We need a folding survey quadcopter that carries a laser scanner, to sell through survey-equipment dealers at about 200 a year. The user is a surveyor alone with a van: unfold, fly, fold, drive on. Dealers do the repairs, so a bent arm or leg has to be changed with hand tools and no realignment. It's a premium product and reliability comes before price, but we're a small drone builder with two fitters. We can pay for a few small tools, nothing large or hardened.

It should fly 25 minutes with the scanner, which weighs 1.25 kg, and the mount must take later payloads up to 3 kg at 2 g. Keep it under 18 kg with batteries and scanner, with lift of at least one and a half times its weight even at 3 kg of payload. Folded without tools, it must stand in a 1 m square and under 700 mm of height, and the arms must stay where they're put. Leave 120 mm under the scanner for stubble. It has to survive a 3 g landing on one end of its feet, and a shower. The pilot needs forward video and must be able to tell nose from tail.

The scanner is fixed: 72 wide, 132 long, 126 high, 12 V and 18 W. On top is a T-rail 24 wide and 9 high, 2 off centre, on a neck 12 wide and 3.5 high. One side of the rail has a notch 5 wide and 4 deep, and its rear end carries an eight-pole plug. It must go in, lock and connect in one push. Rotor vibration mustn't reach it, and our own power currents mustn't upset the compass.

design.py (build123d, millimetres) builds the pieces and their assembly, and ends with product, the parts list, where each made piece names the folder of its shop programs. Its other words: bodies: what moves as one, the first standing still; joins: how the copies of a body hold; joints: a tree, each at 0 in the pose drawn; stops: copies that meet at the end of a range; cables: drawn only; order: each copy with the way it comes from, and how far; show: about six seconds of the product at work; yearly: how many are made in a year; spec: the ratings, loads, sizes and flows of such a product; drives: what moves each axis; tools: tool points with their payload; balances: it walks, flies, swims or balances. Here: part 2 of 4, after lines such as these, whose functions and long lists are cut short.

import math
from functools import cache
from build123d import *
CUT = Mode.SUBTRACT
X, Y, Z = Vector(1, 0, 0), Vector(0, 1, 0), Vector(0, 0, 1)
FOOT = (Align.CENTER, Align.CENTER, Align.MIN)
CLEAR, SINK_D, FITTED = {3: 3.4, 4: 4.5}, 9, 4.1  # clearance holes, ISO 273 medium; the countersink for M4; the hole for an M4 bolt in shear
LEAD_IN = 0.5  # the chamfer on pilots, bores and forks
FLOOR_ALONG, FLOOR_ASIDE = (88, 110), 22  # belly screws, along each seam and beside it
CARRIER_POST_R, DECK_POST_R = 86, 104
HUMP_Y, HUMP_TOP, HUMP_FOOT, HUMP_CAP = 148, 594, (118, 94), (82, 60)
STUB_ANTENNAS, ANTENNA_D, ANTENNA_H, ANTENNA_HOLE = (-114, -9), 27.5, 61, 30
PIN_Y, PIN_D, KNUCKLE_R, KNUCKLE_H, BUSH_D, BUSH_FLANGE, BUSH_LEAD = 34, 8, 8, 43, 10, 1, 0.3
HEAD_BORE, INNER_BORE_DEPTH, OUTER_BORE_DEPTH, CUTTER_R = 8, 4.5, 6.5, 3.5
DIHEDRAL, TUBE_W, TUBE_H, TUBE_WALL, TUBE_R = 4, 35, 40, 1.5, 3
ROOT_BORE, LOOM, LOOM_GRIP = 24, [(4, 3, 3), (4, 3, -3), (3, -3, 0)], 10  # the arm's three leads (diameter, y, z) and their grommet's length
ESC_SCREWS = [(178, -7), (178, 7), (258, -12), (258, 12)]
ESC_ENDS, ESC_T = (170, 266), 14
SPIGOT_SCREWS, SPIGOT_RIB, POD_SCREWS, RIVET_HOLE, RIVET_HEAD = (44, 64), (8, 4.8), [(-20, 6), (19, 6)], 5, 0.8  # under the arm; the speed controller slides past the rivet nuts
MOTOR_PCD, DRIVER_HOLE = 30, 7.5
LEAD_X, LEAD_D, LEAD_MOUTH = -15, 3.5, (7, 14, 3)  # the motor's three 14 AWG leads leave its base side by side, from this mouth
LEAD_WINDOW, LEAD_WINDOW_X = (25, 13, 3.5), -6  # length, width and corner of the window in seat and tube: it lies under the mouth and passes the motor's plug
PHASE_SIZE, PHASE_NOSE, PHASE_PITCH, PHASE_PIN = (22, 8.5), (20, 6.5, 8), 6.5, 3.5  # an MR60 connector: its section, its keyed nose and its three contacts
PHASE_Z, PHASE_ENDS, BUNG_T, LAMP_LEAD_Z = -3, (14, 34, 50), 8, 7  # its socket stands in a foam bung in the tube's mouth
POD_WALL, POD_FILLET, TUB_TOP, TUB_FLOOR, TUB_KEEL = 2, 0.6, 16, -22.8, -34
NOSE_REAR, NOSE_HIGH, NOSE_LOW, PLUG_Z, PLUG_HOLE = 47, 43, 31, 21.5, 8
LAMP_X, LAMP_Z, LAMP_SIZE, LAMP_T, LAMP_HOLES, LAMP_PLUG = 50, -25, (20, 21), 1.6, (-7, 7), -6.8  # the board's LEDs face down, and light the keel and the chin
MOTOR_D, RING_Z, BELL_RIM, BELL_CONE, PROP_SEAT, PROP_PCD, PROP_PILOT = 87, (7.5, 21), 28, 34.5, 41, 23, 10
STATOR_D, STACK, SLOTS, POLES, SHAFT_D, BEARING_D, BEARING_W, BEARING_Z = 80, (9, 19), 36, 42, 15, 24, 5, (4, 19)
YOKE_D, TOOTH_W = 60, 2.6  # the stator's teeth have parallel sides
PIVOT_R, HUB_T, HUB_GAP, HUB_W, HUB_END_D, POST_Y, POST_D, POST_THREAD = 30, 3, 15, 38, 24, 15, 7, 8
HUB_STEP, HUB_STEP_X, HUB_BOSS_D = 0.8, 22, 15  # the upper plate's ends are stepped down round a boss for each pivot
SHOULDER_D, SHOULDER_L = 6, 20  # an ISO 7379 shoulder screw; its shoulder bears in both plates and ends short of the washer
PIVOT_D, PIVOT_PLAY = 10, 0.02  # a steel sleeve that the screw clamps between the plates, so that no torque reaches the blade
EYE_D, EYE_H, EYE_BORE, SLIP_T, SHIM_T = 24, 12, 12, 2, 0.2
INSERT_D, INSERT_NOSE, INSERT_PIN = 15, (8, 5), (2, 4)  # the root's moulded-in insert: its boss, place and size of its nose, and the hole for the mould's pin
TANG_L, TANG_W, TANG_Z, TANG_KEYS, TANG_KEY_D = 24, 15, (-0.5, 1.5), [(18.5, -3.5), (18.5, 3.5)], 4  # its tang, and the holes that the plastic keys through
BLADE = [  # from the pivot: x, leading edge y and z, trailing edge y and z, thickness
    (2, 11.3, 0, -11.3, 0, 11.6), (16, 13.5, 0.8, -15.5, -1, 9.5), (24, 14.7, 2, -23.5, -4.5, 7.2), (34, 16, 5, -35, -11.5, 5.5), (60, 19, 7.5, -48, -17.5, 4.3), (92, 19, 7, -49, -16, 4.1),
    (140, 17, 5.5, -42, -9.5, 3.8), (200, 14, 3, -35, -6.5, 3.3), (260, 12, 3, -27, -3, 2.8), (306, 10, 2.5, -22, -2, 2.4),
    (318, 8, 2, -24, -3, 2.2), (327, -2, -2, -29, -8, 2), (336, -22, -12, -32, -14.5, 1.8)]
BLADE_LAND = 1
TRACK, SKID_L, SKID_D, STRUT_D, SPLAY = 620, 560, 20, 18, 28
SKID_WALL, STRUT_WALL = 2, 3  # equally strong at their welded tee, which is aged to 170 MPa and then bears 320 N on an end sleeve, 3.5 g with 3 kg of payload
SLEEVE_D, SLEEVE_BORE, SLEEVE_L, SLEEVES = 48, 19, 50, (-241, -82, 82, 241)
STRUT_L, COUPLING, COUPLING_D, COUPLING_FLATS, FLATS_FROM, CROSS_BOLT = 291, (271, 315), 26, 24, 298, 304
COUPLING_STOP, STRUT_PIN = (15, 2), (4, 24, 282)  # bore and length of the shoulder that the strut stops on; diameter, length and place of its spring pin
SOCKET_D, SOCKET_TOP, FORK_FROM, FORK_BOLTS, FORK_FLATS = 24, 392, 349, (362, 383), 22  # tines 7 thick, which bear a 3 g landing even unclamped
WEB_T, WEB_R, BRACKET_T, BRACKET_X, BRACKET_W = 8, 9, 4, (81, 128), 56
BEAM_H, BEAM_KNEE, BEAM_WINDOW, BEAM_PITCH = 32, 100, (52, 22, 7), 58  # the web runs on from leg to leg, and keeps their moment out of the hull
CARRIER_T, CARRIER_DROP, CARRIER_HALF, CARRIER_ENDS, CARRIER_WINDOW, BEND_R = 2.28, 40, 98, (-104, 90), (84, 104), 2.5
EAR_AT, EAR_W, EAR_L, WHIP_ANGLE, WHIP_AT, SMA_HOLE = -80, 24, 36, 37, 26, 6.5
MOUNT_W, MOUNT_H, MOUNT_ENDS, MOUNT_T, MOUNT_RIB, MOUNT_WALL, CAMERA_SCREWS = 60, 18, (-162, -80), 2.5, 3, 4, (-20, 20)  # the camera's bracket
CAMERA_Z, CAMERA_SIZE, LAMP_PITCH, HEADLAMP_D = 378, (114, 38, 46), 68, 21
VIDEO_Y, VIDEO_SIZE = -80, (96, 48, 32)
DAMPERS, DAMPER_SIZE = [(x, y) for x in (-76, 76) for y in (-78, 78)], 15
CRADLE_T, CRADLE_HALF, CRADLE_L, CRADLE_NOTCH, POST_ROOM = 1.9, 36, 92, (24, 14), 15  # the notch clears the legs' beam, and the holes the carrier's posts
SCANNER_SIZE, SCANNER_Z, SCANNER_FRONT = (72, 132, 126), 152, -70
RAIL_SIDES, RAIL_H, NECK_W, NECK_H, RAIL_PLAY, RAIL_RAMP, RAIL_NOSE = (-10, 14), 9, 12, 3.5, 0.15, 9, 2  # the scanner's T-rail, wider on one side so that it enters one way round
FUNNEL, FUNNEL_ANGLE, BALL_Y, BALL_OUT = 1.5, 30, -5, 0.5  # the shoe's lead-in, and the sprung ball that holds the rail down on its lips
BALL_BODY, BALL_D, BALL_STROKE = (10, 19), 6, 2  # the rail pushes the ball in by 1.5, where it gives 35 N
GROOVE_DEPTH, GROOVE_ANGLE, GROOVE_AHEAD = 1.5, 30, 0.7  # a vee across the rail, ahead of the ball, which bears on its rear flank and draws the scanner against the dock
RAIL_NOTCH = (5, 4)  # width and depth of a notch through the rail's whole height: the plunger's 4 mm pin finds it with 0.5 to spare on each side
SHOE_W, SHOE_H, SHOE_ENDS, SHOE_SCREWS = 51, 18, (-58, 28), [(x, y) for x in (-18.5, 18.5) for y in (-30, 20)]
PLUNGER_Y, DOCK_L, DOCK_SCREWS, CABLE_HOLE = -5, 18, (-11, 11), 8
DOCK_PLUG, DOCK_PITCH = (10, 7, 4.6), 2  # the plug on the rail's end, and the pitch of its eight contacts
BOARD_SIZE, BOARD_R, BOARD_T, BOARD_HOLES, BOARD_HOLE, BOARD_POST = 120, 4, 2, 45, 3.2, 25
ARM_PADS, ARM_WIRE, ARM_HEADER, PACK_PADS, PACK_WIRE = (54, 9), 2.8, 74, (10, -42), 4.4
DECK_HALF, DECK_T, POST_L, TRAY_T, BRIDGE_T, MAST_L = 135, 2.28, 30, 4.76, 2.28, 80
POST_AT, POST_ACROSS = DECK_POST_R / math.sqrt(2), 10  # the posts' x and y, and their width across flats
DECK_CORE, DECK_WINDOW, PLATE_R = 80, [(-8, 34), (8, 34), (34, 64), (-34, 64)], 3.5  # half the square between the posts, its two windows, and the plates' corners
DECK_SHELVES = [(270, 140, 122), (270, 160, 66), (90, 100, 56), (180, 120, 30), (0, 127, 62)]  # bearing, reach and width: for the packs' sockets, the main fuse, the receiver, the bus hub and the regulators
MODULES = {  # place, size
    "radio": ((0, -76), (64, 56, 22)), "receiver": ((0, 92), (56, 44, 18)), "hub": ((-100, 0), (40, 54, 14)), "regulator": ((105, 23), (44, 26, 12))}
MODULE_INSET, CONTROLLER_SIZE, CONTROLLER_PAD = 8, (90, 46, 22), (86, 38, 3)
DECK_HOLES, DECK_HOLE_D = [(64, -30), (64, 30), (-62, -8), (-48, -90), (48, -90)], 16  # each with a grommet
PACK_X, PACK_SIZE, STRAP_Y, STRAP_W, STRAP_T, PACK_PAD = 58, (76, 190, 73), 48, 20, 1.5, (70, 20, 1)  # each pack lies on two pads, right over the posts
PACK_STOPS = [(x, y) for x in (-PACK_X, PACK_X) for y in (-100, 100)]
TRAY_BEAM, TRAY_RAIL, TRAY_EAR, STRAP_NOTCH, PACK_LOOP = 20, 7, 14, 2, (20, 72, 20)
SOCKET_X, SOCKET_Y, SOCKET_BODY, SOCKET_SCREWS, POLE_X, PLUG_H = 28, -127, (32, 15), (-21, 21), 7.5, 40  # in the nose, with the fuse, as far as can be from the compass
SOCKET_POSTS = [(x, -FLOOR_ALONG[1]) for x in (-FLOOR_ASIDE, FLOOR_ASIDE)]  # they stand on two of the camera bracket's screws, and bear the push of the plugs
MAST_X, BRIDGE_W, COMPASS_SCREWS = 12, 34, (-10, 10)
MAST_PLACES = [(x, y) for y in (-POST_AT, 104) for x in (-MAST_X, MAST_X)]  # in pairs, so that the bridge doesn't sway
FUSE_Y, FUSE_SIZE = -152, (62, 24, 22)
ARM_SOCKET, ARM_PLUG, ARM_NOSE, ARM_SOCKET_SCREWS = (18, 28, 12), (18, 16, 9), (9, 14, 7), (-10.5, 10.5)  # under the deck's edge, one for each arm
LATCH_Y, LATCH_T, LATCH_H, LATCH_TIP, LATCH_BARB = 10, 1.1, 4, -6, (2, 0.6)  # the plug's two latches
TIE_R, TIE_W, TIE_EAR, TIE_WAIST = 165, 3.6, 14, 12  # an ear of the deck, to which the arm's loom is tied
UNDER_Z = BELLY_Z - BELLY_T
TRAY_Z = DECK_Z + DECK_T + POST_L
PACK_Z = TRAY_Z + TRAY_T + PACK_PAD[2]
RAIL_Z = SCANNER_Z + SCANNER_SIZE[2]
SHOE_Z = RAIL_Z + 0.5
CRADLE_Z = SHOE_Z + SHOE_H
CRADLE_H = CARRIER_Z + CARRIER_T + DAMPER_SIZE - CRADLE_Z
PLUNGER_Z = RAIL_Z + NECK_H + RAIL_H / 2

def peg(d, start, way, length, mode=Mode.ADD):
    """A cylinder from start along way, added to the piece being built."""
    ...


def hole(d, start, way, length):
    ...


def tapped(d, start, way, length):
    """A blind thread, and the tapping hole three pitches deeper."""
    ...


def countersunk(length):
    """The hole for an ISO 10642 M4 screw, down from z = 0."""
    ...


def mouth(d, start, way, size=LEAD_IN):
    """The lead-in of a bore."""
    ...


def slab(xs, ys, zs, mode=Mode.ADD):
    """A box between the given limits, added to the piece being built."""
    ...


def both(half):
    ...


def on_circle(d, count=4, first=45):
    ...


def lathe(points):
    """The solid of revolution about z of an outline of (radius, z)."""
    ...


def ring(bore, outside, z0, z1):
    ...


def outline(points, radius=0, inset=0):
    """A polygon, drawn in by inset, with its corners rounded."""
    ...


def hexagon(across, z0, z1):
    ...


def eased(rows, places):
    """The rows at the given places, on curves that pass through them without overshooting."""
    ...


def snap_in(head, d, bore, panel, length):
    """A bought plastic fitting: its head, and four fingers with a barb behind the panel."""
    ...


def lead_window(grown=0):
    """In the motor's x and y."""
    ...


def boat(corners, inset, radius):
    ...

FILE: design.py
def make_nose_plug():
    return snap_in([(0, 0), (0, 2.2), (2, 2.2), (2, 3), (5, 3), (6.5, 2), (6.5, 0)], PLUG_HOLE, 6, POD_WALL + 0.4, 6)


@cache
def make_lead_bush():
    """It fills the window and keeps rain out of the arm. The motor's leads are laid into it through its slit, and it ends short of the motor's face."""
    with BuildPart() as part:
        with BuildSketch():
            add(lead_window(0.5))
            with Locations((LEAD_X, 0)):
                SlotCenterToCenter(2 * LEAD_D - 0.5, LEAD_D - 0.5, rotation=90, mode=CUT)
                Rectangle(LEAD_WINDOW[0], 0.5, align=(Align.MAX, Align.CENTER), mode=CUT)
        extrude(amount=BUNG_T)
    return part.part


@cache
def make_tube_bung():
    """x is across the tube and y upright. It grips the phase socket; its notches pass the motor's leads, the lamp's leads and the outer rivet nut."""
    w, h = TUBE_W - 2 * TUBE_WALL + 1, TUBE_H - 2 * TUBE_WALL + 1
    with BuildPart() as part:
        with BuildSketch():
            RectangleRounded(w, h, 2)
            with Locations((0, PHASE_Z)):
                RectangleRounded(PHASE_SIZE[0] - 1, PHASE_SIZE[1] - 1, 1.5, mode=CUT)
            for x, y, size in ((0, h / 2, (3 * LEAD_D, 12)), (-w / 2, LAMP_LEAD_Z, (8, 3)), (POD_SCREWS[1][1] + 2, -h / 2, (10, 18))):
                with Locations((x, y)):
                    RectangleRounded(*size, 1.4, mode=CUT)
        extrude(amount=BUNG_T)
    return part.part


def make_phase_socket():
    """The live half, with its contacts sunk in a keyed nose; x is the pod's."""
    (back, face, _), (wide, high, deep) = PHASE_ENDS, PHASE_NOSE
    with BuildPart() as part:
        with BuildSketch(Plane.YZ.offset(back)):
            RectangleRounded(*PHASE_SIZE, 2)
        extrude(amount=face - back)
        with BuildSketch(Plane.YZ.offset(face)):
            add(keyed(wide, high))
            with GridLocations(PHASE_PITCH, 0, 3, 1):
                Circle(PHASE_PIN / 2, mode=CUT)
        extrude(amount=deep)
    return part.part


def make_phase_plug():
    """On the motor's leads: three split pins, which grip their sockets, in a keyed shroud."""
    (_, face, back), (wide, high, deep) = PHASE_ENDS, PHASE_NOSE
    with BuildPart() as part:
        with BuildSketch(Plane.YZ.offset(face)):
            RectangleRounded(*PHASE_SIZE, 2)
        extrude(amount=back - face)
        with BuildSketch(Plane.YZ.offset(face)):
            add(keyed(wide + 0.1, high + 0.1))
        extrude(amount=deep, mode=CUT)
        for k in (-1, 0, 1):
            peg(PHASE_PIN + 0.04, (face + deep, k * PHASE_PITCH, 0), -X, deep - 1)
    return part.part


def make_rivet_nut():
    """Drawn without the fold that setting makes"""
    return lathe([(1.85, RIVET_HEAD), (4, RIVET_HEAD), (4, 0), (2.45, 0), (2.45, -7.8), (2.05, -8.2), (1.5, -8.2), (1.5, -4.5), (1.85, -4.5)])


@cache
def make_lamp_board():
    with BuildPart() as part:
        with BuildSketch():
            RectangleRounded(*LAMP_SIZE, 2)
            with Locations(*((0, y) for y in LAMP_HOLES)):
                Circle(1.2, mode=CUT)
        extrude(amount=LAMP_T)
    return part.part


# ================================================================ Motor: a bought outrunner, 8010 size, drawn in its parts

def vented(part, z0, z1, count=12):
    """Two rows of cooling slits in a bright rim."""
    with BuildPart() as rim:
        add(part)
        for z in (z0, z1):
            with BuildSketch(Plane.XY.offset(z)):
                Circle(MOTOR_D / 2 + 1)
                Circle(MOTOR_D / 2 - 1, mode=CUT)
                with PolarLocations(MOTOR_D / 2, count):
                    Rectangle(8, 4, mode=CUT)
            extrude(amount=1, mode=CUT)
    return rim.part


def make_motor_base():
    r, low, high = MOTOR_D / 2, BEARING_Z[0] + BEARING_W, BEARING_Z[1]
    with BuildPart() as part:
        add(vented(lathe([(BEARING_D / 2 - 2, 0.8), (0, 0.8), (0, 0), (25, 0), (r, 1), (r, RING_Z[0] - 0.5), (r - 2, RING_Z[0] - 0.5), (r - 2, 3), (20, 3), (20, STACK[0]), (18, STACK[0]),
                          (18, high + BEARING_W), (BEARING_D / 2, high + BEARING_W), (BEARING_D / 2, high), (BEARING_D / 2 - 1, high), (BEARING_D / 2 - 1, low),
                          (BEARING_D / 2, low), (BEARING_D / 2, BEARING_Z[0]), (BEARING_D / 2 - 2, BEARING_Z[0])]), 2.3, 4.6))
        for x, y in on_circle(MOTOR_PCD):
            hole(4, (x, y, 0), Z, 8.5)
        with BuildSketch(), PolarLocations(34, 6, 30):  # drain holes
            Circle(3)
        extrude(amount=STACK[0] - 1, mode=CUT)
        with BuildSketch(), Locations((LEAD_X, 0)):  # the leads' mouth, and their way out to the windings
            RectangleRounded(*LEAD_MOUTH[:2], 2)
        extrude(amount=LEAD_MOUTH[2], mode=CUT)
        slab((LEAD_X - 8, LEAD_X + 2), both(LEAD_MOUTH[1] / 2 - 1), (0, STACK[0] - 1), CUT)
    return part.part


def make_motor_stator():
    with BuildPart() as part:
        with BuildSketch(Plane.XY.offset(STACK[0])):
            Circle(YOKE_D / 2)
            with PolarLocations(YOKE_D / 2 - 1, SLOTS):
                Rectangle(STATOR_D - YOKE_D, TOOTH_W, align=(Align.MIN, Align.CENTER))
            Circle(STATOR_D / 2, mode=Mode.INTERSECT)
            Circle(18, mode=CUT)
            with PolarLocations(24, 6):
                Circle(4, mode=CUT)
        extrude(amount=STACK[1] - STACK[0])
    return part.part


def make_motor_windings():
    with BuildPart() as part:
        with BuildSketch(Plane.XY.offset(STACK[0] - 2.5)):
            with PolarLocations(34.5, SLOTS):
                Rectangle(8, 4.9)
        extrude(amount=STACK[1] - STACK[0] + 5)
        add(ring(57, 63, STACK[0] - 2.5, STACK[0] - 0.5))  # the links from coil to coil
        add(make_motor_stator(), mode=CUT)
    return part.part


def make_bearing_outer():
    with BuildPart() as part:
        add(ring(19.6, BEARING_D, 0, BEARING_W))
        with Locations((0, 0, BEARING_W / 2)):
            Torus(9.75, 1.3, mode=CUT)
    return part.part


def make_bearing_inner():
    with BuildPart() as part:
        add(ring(SHAFT_D, 17.6, 0, BEARING_W))
        add(ring(SHAFT_D, 19.5, BEARING_W / 2 - 0.4, BEARING_W / 2 + 0.4))
        with Locations((0, 0, BEARING_W / 2)), PolarLocations(9.75, 11):
            Sphere(1.25)
    return part.part


def make_motor_bell():
    r, shaft, top = MOTOR_D / 2, SHAFT_D / 2, BEARING_Z[1] + BEARING_W
    with BuildPart() as part:
        add(vented(lathe([(0, PROP_SEAT + 2.5), (PROP_PILOT / 2 - 0.5, PROP_SEAT + 2.5), (PROP_PILOT / 2 - 0.02, PROP_SEAT + 2), (PROP_PILOT / 2 - 0.02, PROP_SEAT), (15.5, PROP_SEAT), (15.5, BELL_CONE + 1.5),
                          (17.5, BELL_CONE), (r - 1, BELL_RIM + 0.3), (r, BELL_RIM - 0.5), (r, RING_Z[1]), (r - 2, RING_Z[1]), (r - 2, BELL_RIM - 1.3), (15, BELL_CONE - 2), (shaft + 1, BELL_CONE - 2),
                          (shaft + 1, top), (shaft, top), (shaft, BEARING_Z[0]), (shaft - 0.4, BEARING_Z[0]), (shaft - 0.4, BEARING_Z[0] - 1), (shaft, BEARING_Z[0] - 1), (shaft, 1.8), (5, 1.8), (5, PROP_SEAT - 3), (0, PROP_SEAT - 3)]), 22.6, 25))
        for x, y in on_circle(PROP_PCD):
            hole(3, (x, y, PROP_SEAT), -Z, 7)
    return part.part


def make_motor_ring():
    return ring(MOTOR_D - 3, MOTOR_D, *RING_Z)


def make_motor_magnets():
    with BuildPart() as part:
        with BuildSketch(Plane.XY.offset(STACK[0] - 0.5)):
            Circle(MOTOR_D / 2 - 1.5)
            Circle(STATOR_D / 2 + 0.3, mode=CUT)
            with PolarLocations(STATOR_D / 2 + 0.7, POLES):
                Rectangle(2, 1, mode=CUT)
        extrude(amount=STACK[1] - STACK[0] + 1)
    return part.part


def make_motor_circlip():
    with BuildPart() as part:
        add(ring(SHAFT_D - 0.8, SHAFT_D + 3.5, BEARING_Z[0] - 1, BEARING_Z[0]))
        slab((0, 20), both(1), (0, 10), CUT)
    return part.part


# ================================================================ Propeller

def hub_plan():
    end = PIVOT_R + HUB_END_D / 2
    with BuildSketch() as plan:
        add(boat([(-end, 9), (-14, HUB_W / 2), (14, HUB_W / 2), (end, 9)], 0, 9))
    return plan.sketch


@cache
def make_hub_base():
    with BuildPart() as part:
        with BuildSketch():
            add(hub_plan())
            Circle(PROP_PILOT / 2, mode=CUT)
            with Locations(*on_circle(PROP_PCD)):
                Circle(CLEAR[3] / 2, mode=CUT)
            with Locations((-PIVOT_R, 0), (PIVOT_R, 0)):
                Circle(SHOULDER_D / 2, mode=CUT)
        extrude(amount=HUB_T)
        for y in both(POST_Y):
            peg(POST_D, (0, y, HUB_T), Z, HUB_GAP)
            tapped(3, (0, y, HUB_T + HUB_GAP), -Z, POST_THREAD)
        mouth(PROP_PILOT, (0, 0, 0), Z)
    return part.part


@cache
def make_hub_top():
    with BuildPart() as part:
        with BuildSketch():
            add(hub_plan())
            with GridLocations(0, 14, 1, 2):
                SlotOverall(38, 9, mode=CUT)
            with Locations((-PIVOT_R, 0), (PIVOT_R, 0)):
                Circle(SHOULDER_D / 2, mode=CUT)
            with Locations((0, -POST_Y), (0, POST_Y)):
                Circle(CLEAR[3] / 2, mode=CUT)
        extrude(amount=HUB_T)
        with BuildSketch(Plane.XY.offset(HUB_T)) as steps:
            Rectangle(4 * PIVOT_R, 2 * HUB_W)
            Rectangle(2 * HUB_STEP_X, 2 * HUB_W, mode=CUT)
            SlotCenterToCenter(2 * PIVOT_R, HUB_BOSS_D, mode=CUT)
            fillet([v for v in steps.vertices() if abs(v.X) < PIVOT_R - 1 and abs(v.Y) < HUB_BOSS_D], CUTTER_R)
        extrude(amount=-HUB_STEP, mode=CUT)
    return part.part


PIVOT_EDGE = 0.3
PIVOT_PROFILE = [(SHOULDER_D / 2, 0), *(((PIVOT_D - PIVOT_PLAY) / 2 - inset, z) for inset, z in ((PIVOT_EDGE, 0), (0, PIVOT_EDGE), (0, HUB_GAP - PIVOT_EDGE), (PIVOT_EDGE, HUB_GAP))), (SHOULDER_D / 2, HUB_GAP)]


@cache
def make_pivot_sleeve():
    return lathe(PIVOT_PROFILE)


@cache
def insert_outside():
    with BuildPart() as part:
        with BuildSketch():
            Circle(INSERT_D / 2)
            with Locations((INSERT_NOSE[0], 0)):
                Circle(INSERT_NOSE[1] / 2)
            lean = math.degrees(math.acos((INSERT_D - INSERT_NOSE[1]) / 2 / INSERT_NOSE[0]))
            flank = [Vector(x, 0) + Vector(d / 2, 0).rotate(Axis.Z, lean) for x, d in ((0, INSERT_D), INSERT_NOSE)]
            add(boat([(p.X, p.Y) for p in flank], 0, 0))
        extrude(amount=EYE_H / 2, both=True)
        with BuildSketch(Plane.XY.offset(TANG_Z[0])) as tang:
            Rectangle(TANG_L, TANG_W, align=(Align.MIN, Align.CENTER))
            fillet(tang.vertices().group_by(Axis.X)[-1], 5)
            with Locations(*TANG_KEYS):
                Circle(TANG_KEY_D / 2, mode=CUT)
        extrude(amount=TANG_Z[1] - TANG_Z[0])
    return part.part


@cache
def make_blade_insert():
    """It houses the bush and fills the thick root, so that the plastic is nowhere cored out and sets without voids."""
    with BuildPart() as part:
        add(insert_outside())
        hole(EYE_BORE, (0, 0, -EYE_H), Z, 2 * EYE_H)
        hole(INSERT_PIN[0], (INSERT_NOSE[0], 0, -EYE_H / 2), Z, INSERT_PIN[1])
    return part.part


def make_blade_bush():
    """Sold 0.04 over its bore."""
    r, bore = EYE_BORE / 2 + 0.02, PIVOT_D / 2 + 0.02
    return lathe([(bore, 0), (r - 0.2, 0), (r, 0.6), (r, EYE_H - 0.6), (r - 0.2, EYE_H), (bore, EYE_H)])


def blade_rows():
    return eased(BLADE, [2, 8, 14, 20, 26, 34, 42, 50, 60, 74, 92, 115, 140, 170, 200, 230, 256, 276, 290, 300, 306, *range(310, 337, 2)])


def blade_line(row, side, hand):
    """Points from the leading to the trailing edge, on the upper face (side 1), the lower (-1) or the camber line (0)."""
    x, y0, z0, y1, z1, thick = row
    points = []
    for c in (0, 0.04, 0.14, 0.3, 0.5, 0.75, 1):
        half = BLADE_LAND / 2 + (thick - BLADE_LAND) / 2 * 2.6 * math.sqrt(c) * (1 - c)
        camber = 0.045 * min(y0 - y1, max(0, 2 * (x - EYE_D / 2))) * 4 * c * (1 - c)
        points.append(Vector(x, hand * (y0 + (y1 - y0) * c), z0 + (z1 - z0) * c + camber + side * half))
    return points


def blade_curve(points):
    return Edge.make_spline(points, parameters=[0, 0.08, 0.2, 0.36, 0.55, 0.78, 1])


@cache
def make_blade(hand=1):
    """Anticlockwise for hand 1, its mirror image for -1. The root is solid, and bears the blade's pull, 1.2 kN at full thrust."""
    sections = []
    for row in blade_rows():
        top, bottom = blade_line(row, 1, hand), blade_line(row, -1, hand)
        sections.append(Wire([blade_curve(top), Edge.make_line(top[-1], bottom[-1]), blade_curve(bottom), Edge.make_line(bottom[0], top[0])]))
    with BuildPart() as part:
        add(Solid.make_loft(sections))
        add(lathe([(0, -EYE_H / 2), (EYE_D / 2 - 0.15, -EYE_H / 2), (EYE_D / 2, 0), (EYE_D / 2 - 0.15, EYE_H / 2), (0, EYE_H / 2)]))
        add(insert_outside(), mode=CUT)
    return part.part


def make_blade_anticlockwise():
    return make_blade(1)


def make_blade_clockwise():
    return make_blade(-1)


# ================================================================ Landing gear

LEG = Pos(TRACK / 2, 0, SLEEVE_D / 2) * Rot(0, -SPLAY, 0)


@cache
def make_skid():
    return ring(SKID_D - 2 * SKID_WALL, SKID_D, -SKID_L / 2, SKID_L / 2)


@cache
def make_strut():
    with BuildPart() as part:
        add(ring(STRUT_D - 2 * STRUT_WALL, STRUT_D, 0, STRUT_L))
        hole(SKID_D, (0, -SKID_D, 0), Y, 2 * SKID_D)  # coped to the skid
        hole(STRUT_PIN[0], (0, -STRUT_D, STRUT_PIN[2]), Y, 2 * STRUT_D)  # parallel to the skid
    return part.part


@cache
def make_foam_sleeve():
    return ring(SLEEVE_BORE, SLEEVE_D, -SLEEVE_L / 2, SLEEVE_L / 2)


def make_skid_plug():
    grip = SKID_D / 2 - SKID_WALL + 0.05
    with BuildPart() as part:
        add(lathe([(0, -1), (6.5, -1), (7, 2), (SKID_D / 2 - 1, 2), (SKID_D / 2, 1), (SKID_D / 2, 0), (7, 0), (7, -12), (6, -12), (6, -3), (0, -3)]))
        for z in (-2, -5, -8, -11):
            add(lathe([(7, z - 0.6), (grip, z), (grip, z + 0.8), (7, z + 0.8)]))
    return part.part


COUPLING_BORE = STRUT_D + 0.1
COUPLING_PROFILE = [(COUPLING_BORE / 2, COUPLING[0] + LEAD_IN), (COUPLING_BORE / 2 + LEAD_IN, COUPLING[0]), (COUPLING_D / 2 - 2.5, COUPLING[0]), (COUPLING_D / 2, COUPLING[0] + 5), (COUPLING_D / 2, COUPLING[1] - 1), (COUPLING_D / 2 - 1, COUPLING[1]),
                    (COUPLING_BORE / 2 + LEAD_IN, COUPLING[1]), (COUPLING_BORE / 2, COUPLING[1] - LEAD_IN)]
SOCKET_FOOT = STRUT_L + COUPLING_STOP[1] + 0.5
SOCKET_PROFILE = [(0, SOCKET_FOOT), (STRUT_D / 2 - LEAD_IN, SOCKET_FOOT), (STRUT_D / 2, SOCKET_FOOT + LEAD_IN), (STRUT_D / 2, COUPLING[1]), (SOCKET_D / 2, COUPLING[1]), (SOCKET_D / 2, SOCKET_TOP - 1), (SOCKET_D / 2 - 1, SOCKET_TOP), (0, SOCKET_TOP)]


@cache
def make_leg_coupling():
    with BuildPart() as part:
        add(lathe(COUPLING_PROFILE))
        add(ring(COUPLING_STOP[0], COUPLING_BORE + 1, STRUT_L, STRUT_L + COUPLING_STOP[1]))
        hole(STRUT_PIN[0], (0, -20, STRUT_PIN[2]), Y, 40)
        for side in both(1):
            slab(both(20), (side * COUPLING_FLATS / 2, side * 20), (FLATS_FROM, COUPLING[1]), CUT)
        hole(FITTED, (0, -20, CROSS_BOLT), Y, 40)
    return part.part


def fork_cuts():
    """The slot for the bracket's web, with its lead-in, and the flats for the bolts."""
    half = WEB_T / 2 + 0.05
    with BuildSketch(Plane.YZ) as cuts:
        with Locations((0, FORK_FROM)):
            RectangleRounded(2 * half, 60, CUTTER_R, align=(Align.CENTER, Align.MIN))
        add(outline([(-half, SOCKET_TOP - 2), (half, SOCKET_TOP - 2), (half + 4, SOCKET_TOP + 10), (-half - 4, SOCKET_TOP + 10)]))
        with Locations(*((y, FORK_FROM + 3) for y in both(FORK_FLATS / 2 + 5))):
            RectangleRounded(10, 60, CUTTER_R, align=(Align.CENTER, Align.MIN))
    return cuts.sketch


@cache
def make_leg_socket():
    with BuildPart() as part:
        add(lathe(SOCKET_PROFILE))
        extrude(fork_cuts(), amount=SOCKET_D, both=True, mode=CUT)
        for z in (CROSS_BOLT, *FORK_BOLTS):
            hole(FITTED, (0, -20, z), Y, 40)
    return part.part


def fork_bolts():
    """The fork's bolts as the bracket sees them: x from the aircraft's middle, z from the belly plate."""
    return [(p.X, p.Z - UNDER_Z) for p in ((LEG * Pos(0, 0, z)).position for z in FORK_BOLTS)]


def bracket_screws():
    return [(x, y) for along in FLOOR_ALONG for x in both(along) for y in both(FLOOR_ASIDE)]


@cache
def make_leg_bracket():
    """One beam across the belly, with a foot and an ear for a leg at each end."""
    x, z = fork_bolts()[0]
    with BuildPart() as part:
        with BuildSketch() as feet:
            with GridLocations(sum(BRACKET_X), 0, 2, 1):
                Rectangle(BRACKET_X[1] - BRACKET_X[0], BRACKET_W)
            Rectangle(2 * BRACKET_X[1], WEB_T)
            fillet([v for v in feet.vertices() if abs(v.Y) < WEB_T], 8)
            with Locations(*bracket_screws()):
                Circle(CLEAR[4] / 2, mode=CUT)
        extrude(amount=-BRACKET_T)
        with BuildSketch(Plane.XZ) as web:
            with BuildLine():
                outer, inner = (Vector(x, z) + Vector(WEB_R, 0).rotate(Axis.Z, a) for a in (SPLAY, 245))
                Polyline(inner, (BEAM_KNEE, -BEAM_H), (0, -BEAM_H), (0, -BRACKET_T), (BRACKET_X[1] + 3, -BRACKET_T), outer)
                ThreePointArc(outer, (x, z - WEB_R), inner)
            make_face()
            fillet([v for v in web.vertices() if abs(v.X - BEAM_KNEE) < 0.01], 20)
            with Locations(*fork_bolts()):
                Circle(FITTED / 2, mode=CUT)
            mirror(about=Plane.YZ)
            with Locations((0, -BEAM_H / 2)), GridLocations(BEAM_PITCH, 0, 3, 1):
                RectangleRounded(*BEAM_WINDOW, mode=CUT)
        extrude(amount=WEB_T / 2, both=True)
    return part.part


# ================================================================ Payload mount

def flange(root, angle, length, width, thick, mode=Mode.ADD):
    """A bend and its leg, added to the sheet being built. The root's x leads into the bend and its z is the sheet's inner side."""
    with BuildPart(mode=Mode.PRIVATE) as bend:
        with BuildSketch(Plane.YZ):
            Rectangle(width, thick, align=(Align.CENTER, Align.MIN))
        revolve(axis=Axis((0, 0, thick + BEND_R), -Y), revolution_arc=angle)
        with Locations(after_bend(angle, thick)):
            Box(length, width, thick, align=(Align.MIN, Align.CENTER, Align.MIN))
    add(root * bend.part, mode=mode)


def after_bend(angle, thick):
    return Pos(0, 0, thick + BEND_R) * Rot(0, -angle, 0) * Pos(0, 0, -thick - BEND_R)


EAR_ROOT = CARRIER_HALF + 4
EAR_ROOTS = [Pos(side * EAR_ROOT, EAR_AT, 0) * Rot(0, 0, 90 - 90 * side) for side in both(1)]
MOUNT_SCREWS = [(x, -along) for along in FLOOR_ALONG for x in both(FLOOR_ASIDE)]
MOUNT_HOLES = [*((x, CLEAR[3]) for x in CAMERA_SCREWS), (0, CABLE_HOLE)]


@cache
def make_camera_bracket():
    """A ribbed shelf under the belly plate, stiff enough to keep the camera above the blades' beat. z = 0 is its top."""
    front, rear = MOUNT_ENDS
    with BuildPart() as part:
        with BuildSketch(), Locations((0, (front + rear) / 2)):
            RectangleRounded(MOUNT_W, rear - front, 2)
            RectangleRounded(MOUNT_W / 2, rear - front - 24, 5, mode=CUT)
        extrude(amount=-MOUNT_H)
        with BuildSketch(Plane.XY.offset(-MOUNT_T)), Locations((0, front + MOUNT_WALL)):
            RectangleRounded(MOUNT_W - 2 * MOUNT_RIB, rear - front + 10, CUTTER_R, align=(Align.CENTER, Align.MIN))
        extrude(amount=-MOUNT_H, mode=CUT)
        for x, y in MOUNT_SCREWS:
            hole(CLEAR[4], (x, y, 0), -Z, MOUNT_T)
        for x, d in MOUNT_HOLES:
            hole(d, (x, front, CAMERA_Z - UNDER_Z), Y, MOUNT_WALL)
    return part.part


def module_screws(size):
    return [(x, 0) for x in both(min(size[0] / 2 - MODULE_INSET, 24))]


def carrier_plan():
    with BuildSketch() as plan:
        with Locations((0, sum(CARRIER_ENDS) / 2)):
            RectangleRounded(2 * CARRIER_HALF, CARRIER_ENDS[1] - CARRIER_ENDS[0], 10)
        with Locations((0, EAR_AT)):
            Rectangle(2 * EAR_ROOT, EAR_W)
        RectangleRounded(*CARRIER_WINDOW, 6, mode=CUT)
        with Locations((-82, 0), (82, 0)):
            SlotOverall(96, 16, rotation=90, mode=CUT)
        with Locations((0, 71)):
            SlotOverall(96, 20, mode=CUT)
        with Locations(*DAMPERS, *on_circle(2 * CARRIER_POST_R)):
            Circle(CLEAR[4] / 2, mode=CUT)
        with Locations((0, VIDEO_Y)), Locations(*module_screws(VIDEO_SIZE)):
            Circle(CLEAR[3] / 2, mode=CUT)
    return plan.sketch


@cache
def make_carrier():
    with BuildPart() as part:
        extrude(carrier_plan(), amount=CARRIER_T)
        for root in EAR_ROOTS:
            flange(root, WHIP_ANGLE, EAR_L, EAR_W, CARRIER_T)
            with Locations(root * after_bend(WHIP_ANGLE, CARRIER_T)):
                hole(SMA_HOLE, (WHIP_AT, 0, 0), Z, CARRIER_T)
    return part.part


CRADLE_FLAT = CRADLE_HALF - BEND_R - CRADLE_T  # half the floor, to where the bends begin
CRADLE_SIDE = CRADLE_H - 2 * BEND_R - CRADLE_T
WING_ROOT, WING_HEEL, WING_EAR = CRADLE_HALF + BEND_R, 6, 9  # where a wing's flat begins, how far it runs square to the bend, and the metal round a damper's stud
DOCK_Y, RAIL_X = SHOE_ENDS[1] + DOCK_L / 2, sum(RAIL_SIDES) / 2

CRADLE_HOLES = [*((x, y, CLEAR[4]) for x, y in SHOE_SCREWS), *((x, DOCK_Y, CLEAR[3]) for x in DOCK_SCREWS), (0, DOCK_Y, CABLE_HOLE), (RAIL_X, BALL_Y, 11)]


def cradle_wings():
    """The two wings of one side, which reach out to the dampers."""
    (x, y), heel, near, far = DAMPERS[-1], WING_ROOT + WING_HEEL, CRADLE_NOTCH[0] / 2, CRADLE_L / 2
    with BuildSketch() as wings:
        add(outline([(WING_ROOT, near), (heel, near), (x + WING_EAR, y - 12), (x + WING_EAR, y + WING_EAR), (x - WING_EAR, y + WING_EAR), (heel, y - 15), (heel, far), (WING_ROOT, far)]))
        fillet([v for v in wings.vertices() if v.X > WING_ROOT + 1], 4)
        for place, d in (((x, y), CLEAR[4]), (on_circle(2 * CARRIER_POST_R)[0], POST_ROOM)):
            with Locations(place):
                Circle(d / 2, mode=CUT)
        mirror(about=Plane.XZ)
    return wings.sketch


@cache
def make_cradle():
    with BuildPart() as part:
        slab(both(CRADLE_FLAT), both(CRADLE_L / 2), (0, CRADLE_T))
        for turn in (0, 180):
            root = Rot(0, 0, turn) * Pos(CRADLE_FLAT, 0, 0)
            flange(root, 90, CRADLE_SIDE, CRADLE_L, CRADLE_T)
            flange(root * after_bend(90, CRADLE_T) * Pos(CRADLE_SIDE, 0, CRADLE_T) * Rot(180, 0, 0), 90, 1, CRADLE_L, CRADLE_T)
            extrude(Pos(0, 0, CRADLE_H) * Rot(0, 0, turn) * cradle_wings(), amount=CRADLE_T, dir=Z)
        slab(both(WING_ROOT + WING_HEEL), both(CRADLE_NOTCH[0] / 2), (CRADLE_H - CRADLE_NOTCH[1], CRADLE_H + CRADLE_T), CUT)
        for x, y, d in CRADLE_HOLES:
            hole(d, (x, y, 0), Z, CRADLE_T)
    return part.part


SHOE_LIP, SHOE_NECK, SHOE_TEE = NECK_H - (SHOE_Z - RAIL_Z), NECK_W + 1, (RAIL_SIDES[1] - RAIL_SIDES[0] + 2 * RAIL_PLAY, RAIL_H + RAIL_PLAY)


def flared(width):
    """The plan of a slot through the shoe, with a lead-in at its front."""
    front, rear = SHOE_ENDS
    side = [(width / 2 + 2, front - 1), (width / 2, front + 5), (width / 2, rear)]
    return [*side, *((-x, y) for x, y in side[::-1])]


@cache
def make_scanner_shoe():
    (width, height), (front, rear) = SHOE_TEE, SHOE_ENDS
    with BuildPart() as part:
        slab(both(SHOE_W / 2), SHOE_ENDS, (0, SHOE_H))
        fillet(part.edges().filter_by(Axis.Z), 3)
        slab((RAIL_X - width / 2, RAIL_X + width / 2), SHOE_ENDS, (SHOE_LIP, SHOE_LIP + height), CUT)
        for y, grown in ((front, FUNNEL), (front + FUNNEL / math.tan(math.radians(FUNNEL_ANGLE)), 0)):
            with BuildSketch(Plane.XZ.offset(-y)), Locations((RAIL_X, SHOE_LIP + height / 2)):
                RectangleRounded(width + 2 * grown, height + 2 * grown, 0.5 + grown)
        loft(mode=CUT)
        with BuildSketch():
            add(outline(flared(SHOE_NECK)))
        extrude(amount=SHOE_LIP, mode=CUT)
        for x, y in SHOE_SCREWS:
            hole(4, (x, y, 0), Z, SHOE_H)
        hole(8, (-SHOE_W / 2, PLUNGER_Y, PLUNGER_Z - SHOE_Z), X, SHOE_W / 2)
        hole(BALL_BODY[0], (RAIL_X, BALL_Y, SHOE_H), -Z, SHOE_H / 2)
    return part.part


def make_ball_plunger_body():
    (d, length), r = BALL_BODY, BALL_D / 2
    lip = 0.12 * r
    with BuildPart() as part:
        peg(d, (0, 0, 0), -Z, length)
        chamfer(part.edges().filter_by(GeomType.CIRCLE), 0.08 * d)
        hole(2 * math.sqrt(r * r - (r - BALL_STROKE - lip) ** 2) + 0.04, (0, 0, 0), -Z, lip)  # rolled in, keeps the ball
        hole(BALL_D + 0.1, (0, 0, -lip), -Z, 0.6 * length)  # room for the spring
        slab(both(d), both(0.8), (-length, 2 - length), CUT)
    return part.part


def make_ball_plunger_ball():
    with BuildPart() as part:
        with Locations((0, 0, BALL_STROKE - BALL_D / 2)):
            Sphere(BALL_D / 2)
    return part.part


def make_plunger_body():
    with BuildPart() as part:
        add(lathe([(2.03, 0), (4, 0), (4, -14.4), (3.4, -15), (2.03, -15)]))
        add(hexagon(10, 0, 5))
        hole(4.06, (0, 0, 0), Z, 5)
    return part.part


def make_plunger_pin():
    return lathe([(0, -19), (1.7, -19), (2, -18.7), (2, 5.3), (5.6, 5.3), (6, 11), (8.5, 14.6), (9, 16.4), (8.4, 18.2), (5, 21.3), (0, 22.3)])


def make_scanner():
    """z = 0 is its top, under the rail."""
    (w, l, h), front = SCANNER_SIZE, SCANNER_FRONT
    with BuildPart() as part:
        with BuildSketch(Plane.XZ.offset(-front)):
            add(outline([(-w / 2 + 3, -h), (w / 2 - 3, -h), (w / 2, 3 - h), (w / 2, -24), (w / 2 - 5, 0), (5 - w / 2, 0), (-w / 2, -24), (-w / 2, 3 - h)]))
        extrude(amount=-l)
        slab(both(NECK_W / 2), (front + 8, SHOE_ENDS[1]), (0, NECK_H + RAIL_NOSE))
        end = SHOE_ENDS[1]
        slab(RAIL_SIDES, (front + 8, end - RAIL_RAMP), (NECK_H, NECK_H + RAIL_H))
        for y, sides, inset in ((end - RAIL_RAMP, RAIL_SIDES, 0), (end, both(NECK_W / 2), RAIL_NOSE)):  # the rail's tapered end finds the shoe, and pushes plunger and ball back
            with BuildSketch(Plane.XZ.offset(-y)), Locations((sum(sides) / 2, NECK_H + RAIL_H / 2)):
                Rectangle(sides[1] - sides[0], RAIL_H - 2 * inset)
        loft()
        slab((RAIL_SIDES[0], RAIL_SIDES[0] + RAIL_NOTCH[1]), [PLUNGER_Y + y for y in both(RAIL_NOTCH[0] / 2)], (NECK_H, NECK_H + RAIL_H), CUT)
        half = GROOVE_DEPTH / math.tan(math.radians(GROOVE_ANGLE))
        with BuildSketch(Plane.YZ), Locations((BALL_Y - GROOVE_AHEAD, NECK_H + RAIL_H)):
            add(outline([(-half, 0), (0, -GROOVE_DEPTH), (half, 0)]))
        extrude(amount=w, both=True, mode=CUT)
        for x, z in ((-24, -46), (24, -48), (22, -68)):  # antenna and data sockets
            peg(13, (x, front, z), -Y, 2)
            peg(8, (x, front, z), -Y, 7)
            hole(5, (x, front - 7, z), Y, 4)
        peg(15, (0, front, -48), -Y, 2)
        for x in (-24, -12, 0):  # status lamps
            for z in (-63, -73):
                hole(2.5, (x, front, z), Y, 1)
        slab((-11, 11), (front, front + 3), (-94, -91.5), CUT)  # card slot
        for side in both(1):
            for z in (-52, -62, -72, -82, -116):  # vents
                slab((side * w / 2, side * (w / 2 - 2)), (-2, 10), (z - 3.5, z + 3.5), CUT)
            for y in (front + 4, front + 42, front + l - 42, front + l - 4):  # joints of the case
                slab((side * w / 2, side * (w / 2 - 0.6)), (y - 0.5, y + 0.5), (-h, 0), CUT)
        with Locations((0, front + l / 2, -h + 5)), GridLocations(w, l - 46, 2, 2), GridLocations(0, 3.5, 1, 10):  # the ribbed side panels
            Box(1.6, 1.75, h - 31, align=FOOT, mode=CUT)
        heads = [*(((x, front, -6), -Y) for x in (-27, 0, 27)), *(((x, front, -93), -Y) for x in both(15.5)),  # screws of the case and of the card slot
                 *(((side * w / 2, front + 8, z), X * side) for side in both(1) for z in (-62, -94)), *(((side * (w / 2 - 2.5), front + l - 16, -12), (side * 24, 0, 5)) for side in both(1))]
        for point, outward in heads:
            with Locations(facing(point, outward)):
                add(with_key(lathe([(0, -1), (2.4, -1), (2.4, 0.6), (1.4, 1.6), (0, 1.6)]), 1.5, 1.6, 1.2))
        slab(both(26), (front + 30, front + l - 20), (-h, 1.5 - h), CUT)  # the laser's window
    return part.part


def make_scanner_button():
    return lathe([(0, 0), (5.5, 0), (5.5, 4), (4.5, 5), (0, 5)])


def dock_contacts():
    return [((k - 1.5) * DOCK_PITCH, z) for k in range(4) for z in both(DOCK_PITCH / 2)]


def make_scanner_plug():
    """y = 0 is the rail's end, and z = 0 its middle."""
    w, l, h = DOCK_PLUG
    with BuildPart() as part:
        slab(both(w / 2), (0, l), both(h / 2))
        chamfer(part.faces().sort_by(Axis.Y)[-1].edges(), LEAD_IN)
        for x, z in dock_contacts():
            hole(1.05, (x, l, z), -Y, l - 1)
    return part.part


def make_scanner_dock():
    (w, l, h), face, level = DOCK_PLUG, -DOCK_L / 2, PLUNGER_Z - CRADLE_Z
    with BuildPart() as part:
        slab(both(17), both(DOCK_L / 2), (-16, 0))
        slab(both(w / 2 + 0.2), (face, face + l + 0.5), (level - h / 2 - 0.2, level + h / 2 + 0.2), CUT)
        for x, z in dock_contacts():
            peg(1, (x, face + l + 0.5, level + z), -Y, 5)
        for x in DOCK_SCREWS:
            hole(3, (x, 0, 0), -Z, 7)
    return part.part


def make_camera():
    """z = 0 is the height of the lamps' axes and y = 0 the back."""
    w, l, h = CAMERA_SIZE
    with BuildPart() as part:
        with BuildSketch(Plane.XZ):
            SlotOverall(w, h)
        extrude(amount=l)
        fillet(part.faces().sort_by(Axis.Y)[0].edges(), 3)
        for x in both(LAMP_PITCH / 2):
            hole(HEADLAMP_D + 8, (x, -l, 0), Y, 1.5)
            hole(HEADLAMP_D, (x, -l, 0), Y, 4)
        peg(15, (0, -l, -2), -Y, 4)
        hole(9, (0, -l - 4, -2), Y, 2)
        slab(both(26), (-l, -l + 16), (h / 2, h / 2 + 3))
        for x in both(18):
            peg(7, (x, -l + 7, h / 2 + 3), Z, 2.5)
        for x in CAMERA_SCREWS:
            hole(3, (x, 0, 0), -Y, 7)
    return part.part


def make_headlamp():
    with BuildPart() as part:
        Cylinder(HEADLAMP_D / 2, 3, align=FOOT)
        with Locations((0, 0, 3)), PolarLocations(6, 6):
            Cylinder(2.2, 0.8, align=FOOT)
    return part.part


def make_rangefinder():
    with BuildPart() as part:
        Box(20, 12, 16, align=FOOT)
        fillet(part.edges().filter_by(Axis.Y), 2)
        hole(9, (0, -6, 8), Y, 1.5)
    return part.part


def make_whip():
    return lathe([(0, 10), (3.175, 10), (3.175, 0), (6, 0), (6.5, -2), (6.5, -88), (5.5, -98), (3.4, -112), (3, -170), (2, -172), (0, -172)])


def make_damper():
    with BuildPart() as part:
        r, h = DAMPER_SIZE / 2, DAMPER_SIZE
        add(lathe([(0, 0), (r, 0), (r, 2), (r - 1.5, h / 2), (r, h - 2), (r, h), (0, h)]))
        peg(4, (0, 0, 0), -Z, 10)
        peg(4, (0, 0, h), Z, 10)
    return part.part


# ================================================================ Deck, tray and electronics

def module_places(name):
    (x, y), _ = MODULES[name]
    return [(x, y), (x, -y)] if name == "regulator" else [(x, y)]


def deck_screws():
    return [(x + dx, y + dy) for name, (_, size) in MODULES.items() for x, y in module_places(name) for dx, dy in module_screws(size)]


def deck_plan():
    """A square between the posts, with shelves for the packs' sockets, the main fuse and the modules, and on each diagonal an arm for a socket and a waisted ear for its loom."""
    with BuildSketch() as plan:
        Rectangle(2 * DECK_CORE, 2 * DECK_CORE)
        for bearing, reach, width in DECK_SHELVES:
            Rectangle(reach, width, rotation=bearing, align=(Align.MIN, Align.CENTER))
        with PolarLocations(0, 4, 45):
            Rectangle(DECK_HALF, ARM_SOCKET[1] + 2, align=(Align.MIN, Align.CENTER))
            Rectangle(TIE_R + 8, TIE_EAR, align=(Align.MIN, Align.CENTER))
        with PolarLocations(0, 2):
            add(outline(DECK_WINDOW), mode=CUT)
        fillet(plan.vertices(), PLATE_R)
        with PolarLocations(TIE_R, 4, 45), Locations(*((0, y) for y in both(TIE_WAIST / 2 + 3))):
            Circle(PLATE_R, mode=CUT)
    return plan.sketch


@cache
def make_deck():
    with BuildPart() as part:
        with BuildSketch():
            add(deck_plan())
            with Locations(*on_circle(2 * DECK_POST_R), *SOCKET_POSTS):
                Circle(CLEAR[4] / 2, mode=CUT)
            with Locations(*deck_screws(), *((x, FUSE_Y) for x, _ in module_screws(FUSE_SIZE))):
                Circle(CLEAR[3] / 2, mode=CUT)
            with GridLocations(BOARD_HOLES, BOARD_HOLES, 2, 2):
                Circle(CLEAR[3] / 2, mode=CUT)
            with PolarLocations(DECK_HALF - ARM_SOCKET[0] / 2, 4, 45), Locations(*((0, y) for y in ARM_SOCKET_SCREWS)):
                Circle(CLEAR[3] / 2, mode=CUT)
            with Locations(*DECK_HOLES):
                Circle(DECK_HOLE_D / 2, mode=CUT)
            with Locations(*((x, SOCKET_Y) for x in both(SOCKET_X))):
                RectangleRounded(SOCKET_BODY[0] + 0.4, SOCKET_BODY[1] + 0.4, 2, mode=CUT)
                with Locations(*((x, 0) for x in SOCKET_SCREWS)):
                    Circle(CLEAR[3] / 2, mode=CUT)
        extrude(amount=DECK_T)
    return part.part


@cache
def make_tray():
    """A frame: a beam over each pair of posts, two rails under each pack with notches for its straps, ears for the packs' stops and a foot for the rear masts."""
    edges = [PACK_X + side * PACK_SIZE[0] / 2 for side in both(1)]
    with BuildPart() as part:
        with BuildSketch() as plan:
            with GridLocations(0, 2 * POST_AT, 1, 2):
                Rectangle(2 * (edges[1] + STRAP_NOTCH), TRAY_BEAM)
            with Locations((-PACK_X, 0), (PACK_X, 0)), GridLocations(PACK_SIZE[0] + 2 * STRAP_NOTCH - TRAY_RAIL, 0, 2, 1):
                Rectangle(TRAY_RAIL, 2 * POST_AT)
            for (x, y), width in (*((stop, TRAY_EAR) for stop in PACK_STOPS), ((0, MAST_PLACES[-1][1]), 2 * MAST_X + TRAY_EAR)):
                with Locations((x, (y + math.copysign(POST_AT, y)) / 2)):
                    Rectangle(width, abs(y) - POST_AT + TRAY_EAR)
            fillet(plan.vertices(), PLATE_R)
            with Locations((-PACK_X, 0), (PACK_X, 0)), GridLocations(PACK_SIZE[0] + 2 * STRAP_NOTCH, 2 * STRAP_Y, 2, 2):
                RectangleRounded(2 * STRAP_NOTCH, STRAP_W + 2, 1, mode=CUT)
            with Locations(*MAST_PLACES, *PACK_STOPS):
                Circle(CLEAR[4] / 2, mode=CUT)
        extrude(amount=TRAY_T)
        with Locations(*((x, y, TRAY_T) for x, y in on_circle(2 * DECK_POST_R))):
            add(countersunk(TRAY_T), mode=CUT)
    return part.part


@cache
def make_bridge():
    with BuildPart() as part:
        with BuildSketch():
            with Locations((0, (STUB_ANTENNAS[0] + HUMP_Y) / 2)):
                SlotCenterToCenter(HUMP_Y - STUB_ANTENNAS[0], BRIDGE_W, rotation=90)
            for y, d in (*((y, SMA_HOLE) for y in STUB_ANTENNAS), (HUMP_Y, CABLE_HOLE)):
                with Locations((0, y)):
                    Circle(d / 2, mode=CUT)
            with Locations(*MAST_PLACES):
                Circle(CLEAR[4] / 2, mode=CUT)
            with Locations(*((x, HUMP_Y) for x in COMPASS_SCREWS)):
                Circle(CLEAR[3] / 2, mode=CUT)
        extrude(amount=BRIDGE_T)
    return part.part


@cache
def make_power_board():
    with BuildPart() as part:
        with BuildSketch():
            RectangleRounded(BOARD_SIZE, BOARD_SIZE, BOARD_R)
            with GridLocations(BOARD_HOLES, BOARD_HOLES, 2, 2):
                Circle(BOARD_HOLE / 2, mode=CUT)
            with Locations(*((x, PACK_PADS[1]) for x in both(PACK_PADS[0]))):
                Circle(PACK_WIRE / 2, mode=CUT)
            with PolarLocations(0, 4, 45), Locations(*((ARM_PADS[0], y) for y in both(ARM_PADS[1]))):
                Circle(ARM_WIRE / 2, mode=CUT)
        extrude(amount=BOARD_T)
    return part.part


def pad(w, l, thick):
    with BuildPart() as part:
        with BuildSketch():
            RectangleRounded(w, l, 4)
        extrude(amount=thick)
    return part.part


def make_pack_pad():
    """Its hole passes the tray's screw."""
    with BuildPart() as part:
        add(pad(*PACK_PAD))
        hole(SINK_D + 1, (POST_AT - PACK_X, 0, 0), Z, PACK_PAD[2])
    return part.part


def make_controller_pad():
    return pad(*CONTROLLER_PAD)


def case(size, screwed=True):
    with BuildPart() as part:
        Box(*size, align=FOOT)
        fillet(part.edges().filter_by(Axis.Z), 3)
        chamfer(part.faces().sort_by(Axis.Z)[-1].edges(), 1)
        for x, y in module_screws(size) if screwed else ():
            hole(3, (x, y, 0), Z, 6)
    return part.part


def finned(size):
    with BuildPart() as part:
        add(case(size))
        with Locations((0, 0, size[2])), GridLocations(5, 0, int(size[0] / 5) - 2, 1):
            Box(2.5, size[1] - 8, 5, mode=CUT)
    return part.part


def make_flight_controller():
    w, l, h = CONTROLLER_SIZE
    with BuildPart() as part:
        add(case((w, l, h - 6), False))
        add(case((38, 38, h), False))  # the heated block of inertial sensors
        with Locations((0, 0, h - 6)), GridLocations(62, 10, 2, 4):
            Box(12, 5, 6, mode=CUT)
    return part.part


def make_radio():
    size = MODULES["radio"][1]
    with BuildPart() as part:
        add(case(size))
        hole(38, (0, 0, size[2]), -Z, 8)
        peg(14, (0, 0, size[2] - 8), Z, 7)
        with Locations((0, 0, size[2] - 4.5)), PolarLocations(12, 7):
            Box(12, 0.8, 6, rotation=(40, 0, 0))
    return part.part


def make_receiver():
    return case(MODULES["receiver"][1])


def make_bus_hub():
    size = MODULES["hub"][1]
    with BuildPart() as part:
        add(case(size))
        with Locations((0, 0, size[2])), GridLocations(18, 10, 2, 4):
            Box(9, 5, 8, mode=CUT)
    return part.part


def make_regulator():
    return finned(MODULES["regulator"][1])


def make_main_fuse():
    return case(FUSE_SIZE)


def make_arm_socket():
    """x = 0 is its mouth, at the deck's edge, and z = 0 the deck's underside."""
    (l, w, h), (deep, wide, high) = ARM_SOCKET, ARM_NOSE
    with BuildPart() as part:
        slab((-l, 0), both(w / 2), (-h, 0))
        chamfer(part.faces().sort_by(Axis.Z)[0].edges(), 1)
        with BuildSketch(Plane.YZ), Locations((0, -h / 2)):
            add(keyed(wide, high))
        extrude(amount=-deep, mode=CUT)
        level = (-(h + LATCH_H) / 2 - 0.1, -(h - LATCH_H) / 2 + 0.1)
        for side in both(1):  # a channel for each latch, and the window that its barb springs into
            slab((LATCH_TIP - 0.3, 0), (side * ARM_PLUG[1] / 2, side * (LATCH_Y + 0.1)), level, CUT)
            slab((LATCH_TIP - 0.3, LATCH_TIP + LATCH_BARB[0] + 0.1), (side * LATCH_Y, side * w / 2), level, CUT)
        for y in ARM_SOCKET_SCREWS:
            hole(3, (-l / 2, y, 0), -Z, 7)
    return part.part


def keyed(wide, high):
    """The section of a plug that goes in one way round."""
    w, h = wide / 2, high / 2
    return outline([(-w, -h), (w - 2, -h), (w, 2 - h), (w, h - 2), (w - 2, h), (-w, h)])


def make_arm_plug():
    """Small enough to pass the hinge's window. It comes out only while both latches are squeezed."""
    (l, w, h), (deep, wide, high) = ARM_PLUG, ARM_NOSE
    with BuildPart() as part:
        with BuildSketch(Plane.YZ):
            RectangleRounded(w, h, 2)
        extrude(amount=l)
        with BuildSketch(Plane.YZ):
            add(keyed(wide - 0.1, high - 0.1))
        extrude(amount=-deep)
        inside, (ramp, barb) = LATCH_Y - LATCH_T, LATCH_BARB
        with BuildSketch():
            add(outline([(LATCH_TIP, inside), (l - 4, inside), (l - 4, w / 2), (l - 1, w / 2), (l - 1, LATCH_Y), (LATCH_TIP + ramp, LATCH_Y), (LATCH_TIP + ramp, LATCH_Y + barb), (LATCH_TIP, LATCH_Y - 0.2)]))
            mirror(about=Plane.XZ)
        extrude(amount=LATCH_H / 2, both=True)
    return part.part


def make_loom_tie():
    """Drawn tight round the deck's ear and the leads under it; z = 0 is the deck's underside."""
    h = DECK_T + LOOM[0][0]
    with BuildPart() as part:
        with BuildSketch(Plane.YZ), Locations((0, DECK_T - h / 2)):
            RectangleRounded(TIE_WAIST + 2.2, h + 2.2, 1.3)
            RectangleRounded(TIE_WAIST, h, 0.1, mode=CUT)
        extrude(amount=TIE_W / 2, both=True)
        slab(both(3), both(3), (DECK_T + 0.5, DECK_T + 4.5))
    return part.part


def make_video_link():
    return finned(VIDEO_SIZE)


def make_speed_controller():
    """In the arm's axes, against the latch-side wall."""
    wall = TUBE_WALL - TUBE_W / 2
    with BuildPart() as part:
        slab(ESC_ENDS, (wall, wall + ESC_T), both(16))
        chamfer(part.edges().filter_by(Axis.X), 1)
        for x, z in ESC_SCREWS:
            hole(3, (x, wall, z), Y, 6)
    return part.part


def make_stub_antenna():
    r = ANTENNA_D / 2
    return lathe([(0, -10), (3.175, -10), (3.175, 0), (r, 0), (r, ANTENNA_H - 2), (r - 0.6, ANTENNA_H - 0.6), (r - 2, ANTENNA_H), (0, ANTENNA_H)])


def make_compass():
    with BuildPart() as part:
        add(lathe([(0, 0), (15, 0), (15, 20), (25, 22), (25, 34), (20, 39), (0, 41)]))
        for x in COMPASS_SCREWS:
            hole(3, (x, 0, 0), Z, 6)
    return part.part


def make_battery_pack():
    with BuildPart() as part:
        Box(*PACK_SIZE, align=FOOT)
        fillet(part.edges(), 3)
    return part.part


def make_pack_loop():
    """A webbing handle between the straps; z = 0 is the pack's top."""
    w, l, h = PACK_LOOP
    with BuildPart() as part:
        with BuildSketch(Plane.YZ):
            for inset, mode in ((0, Mode.ADD), (STRAP_T, CUT)):
                with Locations((0, inset)):
                    RectangleRounded(l - 2 * inset, h - 2 * inset, h / 2 - 1 - inset, align=(Align.CENTER, Align.MIN), mode=mode)
        extrude(amount=w / 2, both=True)
    return part.part


def make_strap():
    w, h = PACK_SIZE[0], PACK_SIZE[2] + PACK_Z - TRAY_Z
    with BuildPart() as part:
        with BuildSketch(Plane.XZ), Locations((0, h / 2)):
            RectangleRounded(w + 2 * STRAP_T, h + 2 * STRAP_T, 1 + STRAP_T)
            RectangleRounded(w, h, 1, mode=CUT)
        extrude(amount=STRAP_W / 2, both=True)
    return part.part


def make_pack_socket():
    """z = 0 is the deck's underside; the flange lies below it."""
    with BuildPart() as part:
        with BuildSketch(Plane.XY.offset(-6)):
            RectangleRounded(*SOCKET_BODY, 2)
        extrude(amount=20)
        slab(both(SOCKET_SCREWS[1] + 4), both(SOCKET_BODY[1] / 2), (-4.5, 0))
        with BuildSketch(Plane.XY.offset(14)):
            add(keyed(SOCKET_BODY[0] - 4, SOCKET_BODY[1] - 4))
        extrude(amount=-14, mode=CUT)
        for x in SOCKET_SCREWS:
            hole(3, (x, 0, 0), -Z, 4.5)
    return part.part


def make_pack_plug():
    with BuildPart() as part:
        with BuildSketch():
            add(keyed(SOCKET_BODY[0] - 3.96, SOCKET_BODY[1] - 3.96))
        extrude(amount=14)
        with BuildSketch(Plane.XY.offset(14)):
            RectangleRounded(*SOCKET_BODY, 2)
        extrude(amount=PLUG_H - 14)
    return part.part


# ================================================================ Standard parts

def with_key(part, across, top, depth):
    with BuildPart() as screw:
        add(part)
        add(hexagon(across, top - depth, top), mode=CUT)
    return screw.part


@cache
def make_screw(name):
    """ISO4762, ISO7380, ISO10642 or TAPPING, by its order name."""
    kind, size = name.split()
    d, length = map(float, size.lstrip("M").split("x"))
    tip = [(0, -length), (0.39 * d, -length), (d / 2, 0.12 * d - length)]
    key = {3: 2, 4: 2.5}.get(d)
    if kind == "ISO4762":
        r = {3: 2.75, 4: 3.5}[d]
        return with_key(lathe([*tip, (d / 2, 0), (r, 0), (r, 0.9 * d), (r - 0.1 * d, d), (0, d)]), key + 0.5, d, 0.55 * d)
    if kind == "ISO7380":
        return with_key(lathe([*tip, (d / 2, 0), (0.95 * d, 0), (0.95 * d, 0.08 * d), (0.75 * d, 0.36 * d), (0.39 * d, 0.55 * d), (0, 0.55 * d)]), key, 0.55 * d, 0.33 * d)
    if kind == "ISO10642":
        return with_key(lathe([*tip, (d / 2, -0.62 * d), (1.12 * d, 0), (0, 0)]), key, 0, 0.44 * d)
    with BuildPart() as part:
        add(lathe([(0, -length), (0.1 * d, -length), (d / 2, 0.8 * d - length), (d / 2, 0), (0.95 * d, 0), (0.95 * d, 0.48 * d), (0.62 * d, 0.83 * d), (0, 0.83 * d)]))
        with Locations((0, 0, 0.83 * d)), PolarLocations(0, 2, angular_range=180):
            Box(d, 0.2 * d, 0.7 * d, mode=CUT)
    return part.part


def make_nut(d, across, height, collar=0):
    with BuildPart() as part:
        add(hexagon(across, 0, height))
        if collar:
            peg(0.94 * across, (0, 0, height), Z, collar)
        hole(d, (0, 0, 0), Z, height + collar)
    return part.part


def make_standoff(d, length, stud=0, across=None):
    """Tapped at the top; at the bottom tapped too, or with a stud."""
    with BuildPart() as part:
        add(hexagon(across or {3: 5.5, 4: 7}[d], 0, length))
        hole(d, (0, 0, length), -Z, 10)
        if stud:
            peg(d, (0, 0, 0), -Z, stud)
        else:
            hole(d, (0, 0, 0), Z, 10)
    return part.part


def make_shoulder_screw():
    top = SHOULDER_L + 4.5
    return with_key(lathe([(0, -9.5), (2, -9.5), (2.5, -9), (2.5, -2.4), (1.93, -2.4), (1.93, 0), (2.99, 0), (2.99, SHOULDER_L), (5, SHOULDER_L), (5, top - 0.5), (4.5, top), (0, top)]), 3, top, 2.4)


def make_disc_spring(inside, outside, thick, height):
    """Unloaded, on its outer edge."""
    with BuildPart() as disc:
        with BuildSketch(Plane.XZ):
            add(outline([(outside / 2, 0), (outside / 2, thick), (inside / 2, height), (inside / 2, height - thick)], 0.12 * thick))
        revolve(axis=Axis.Z)
    return disc.part


def make_bush():
    return lathe([(PIN_D / 2 + 0.02, BUSH_FLANGE), (7.5, BUSH_FLANGE), (7.5, 0), (BUSH_D / 2, 0), (BUSH_D / 2, -8.5), (BUSH_D / 2 - 0.3, -9), (PIN_D / 2 + 0.02, -9)])


def make_o_ring(bore, cord):
    with BuildPart() as part:
        Torus((bore + cord) / 2, cord / 2)
    return part.part
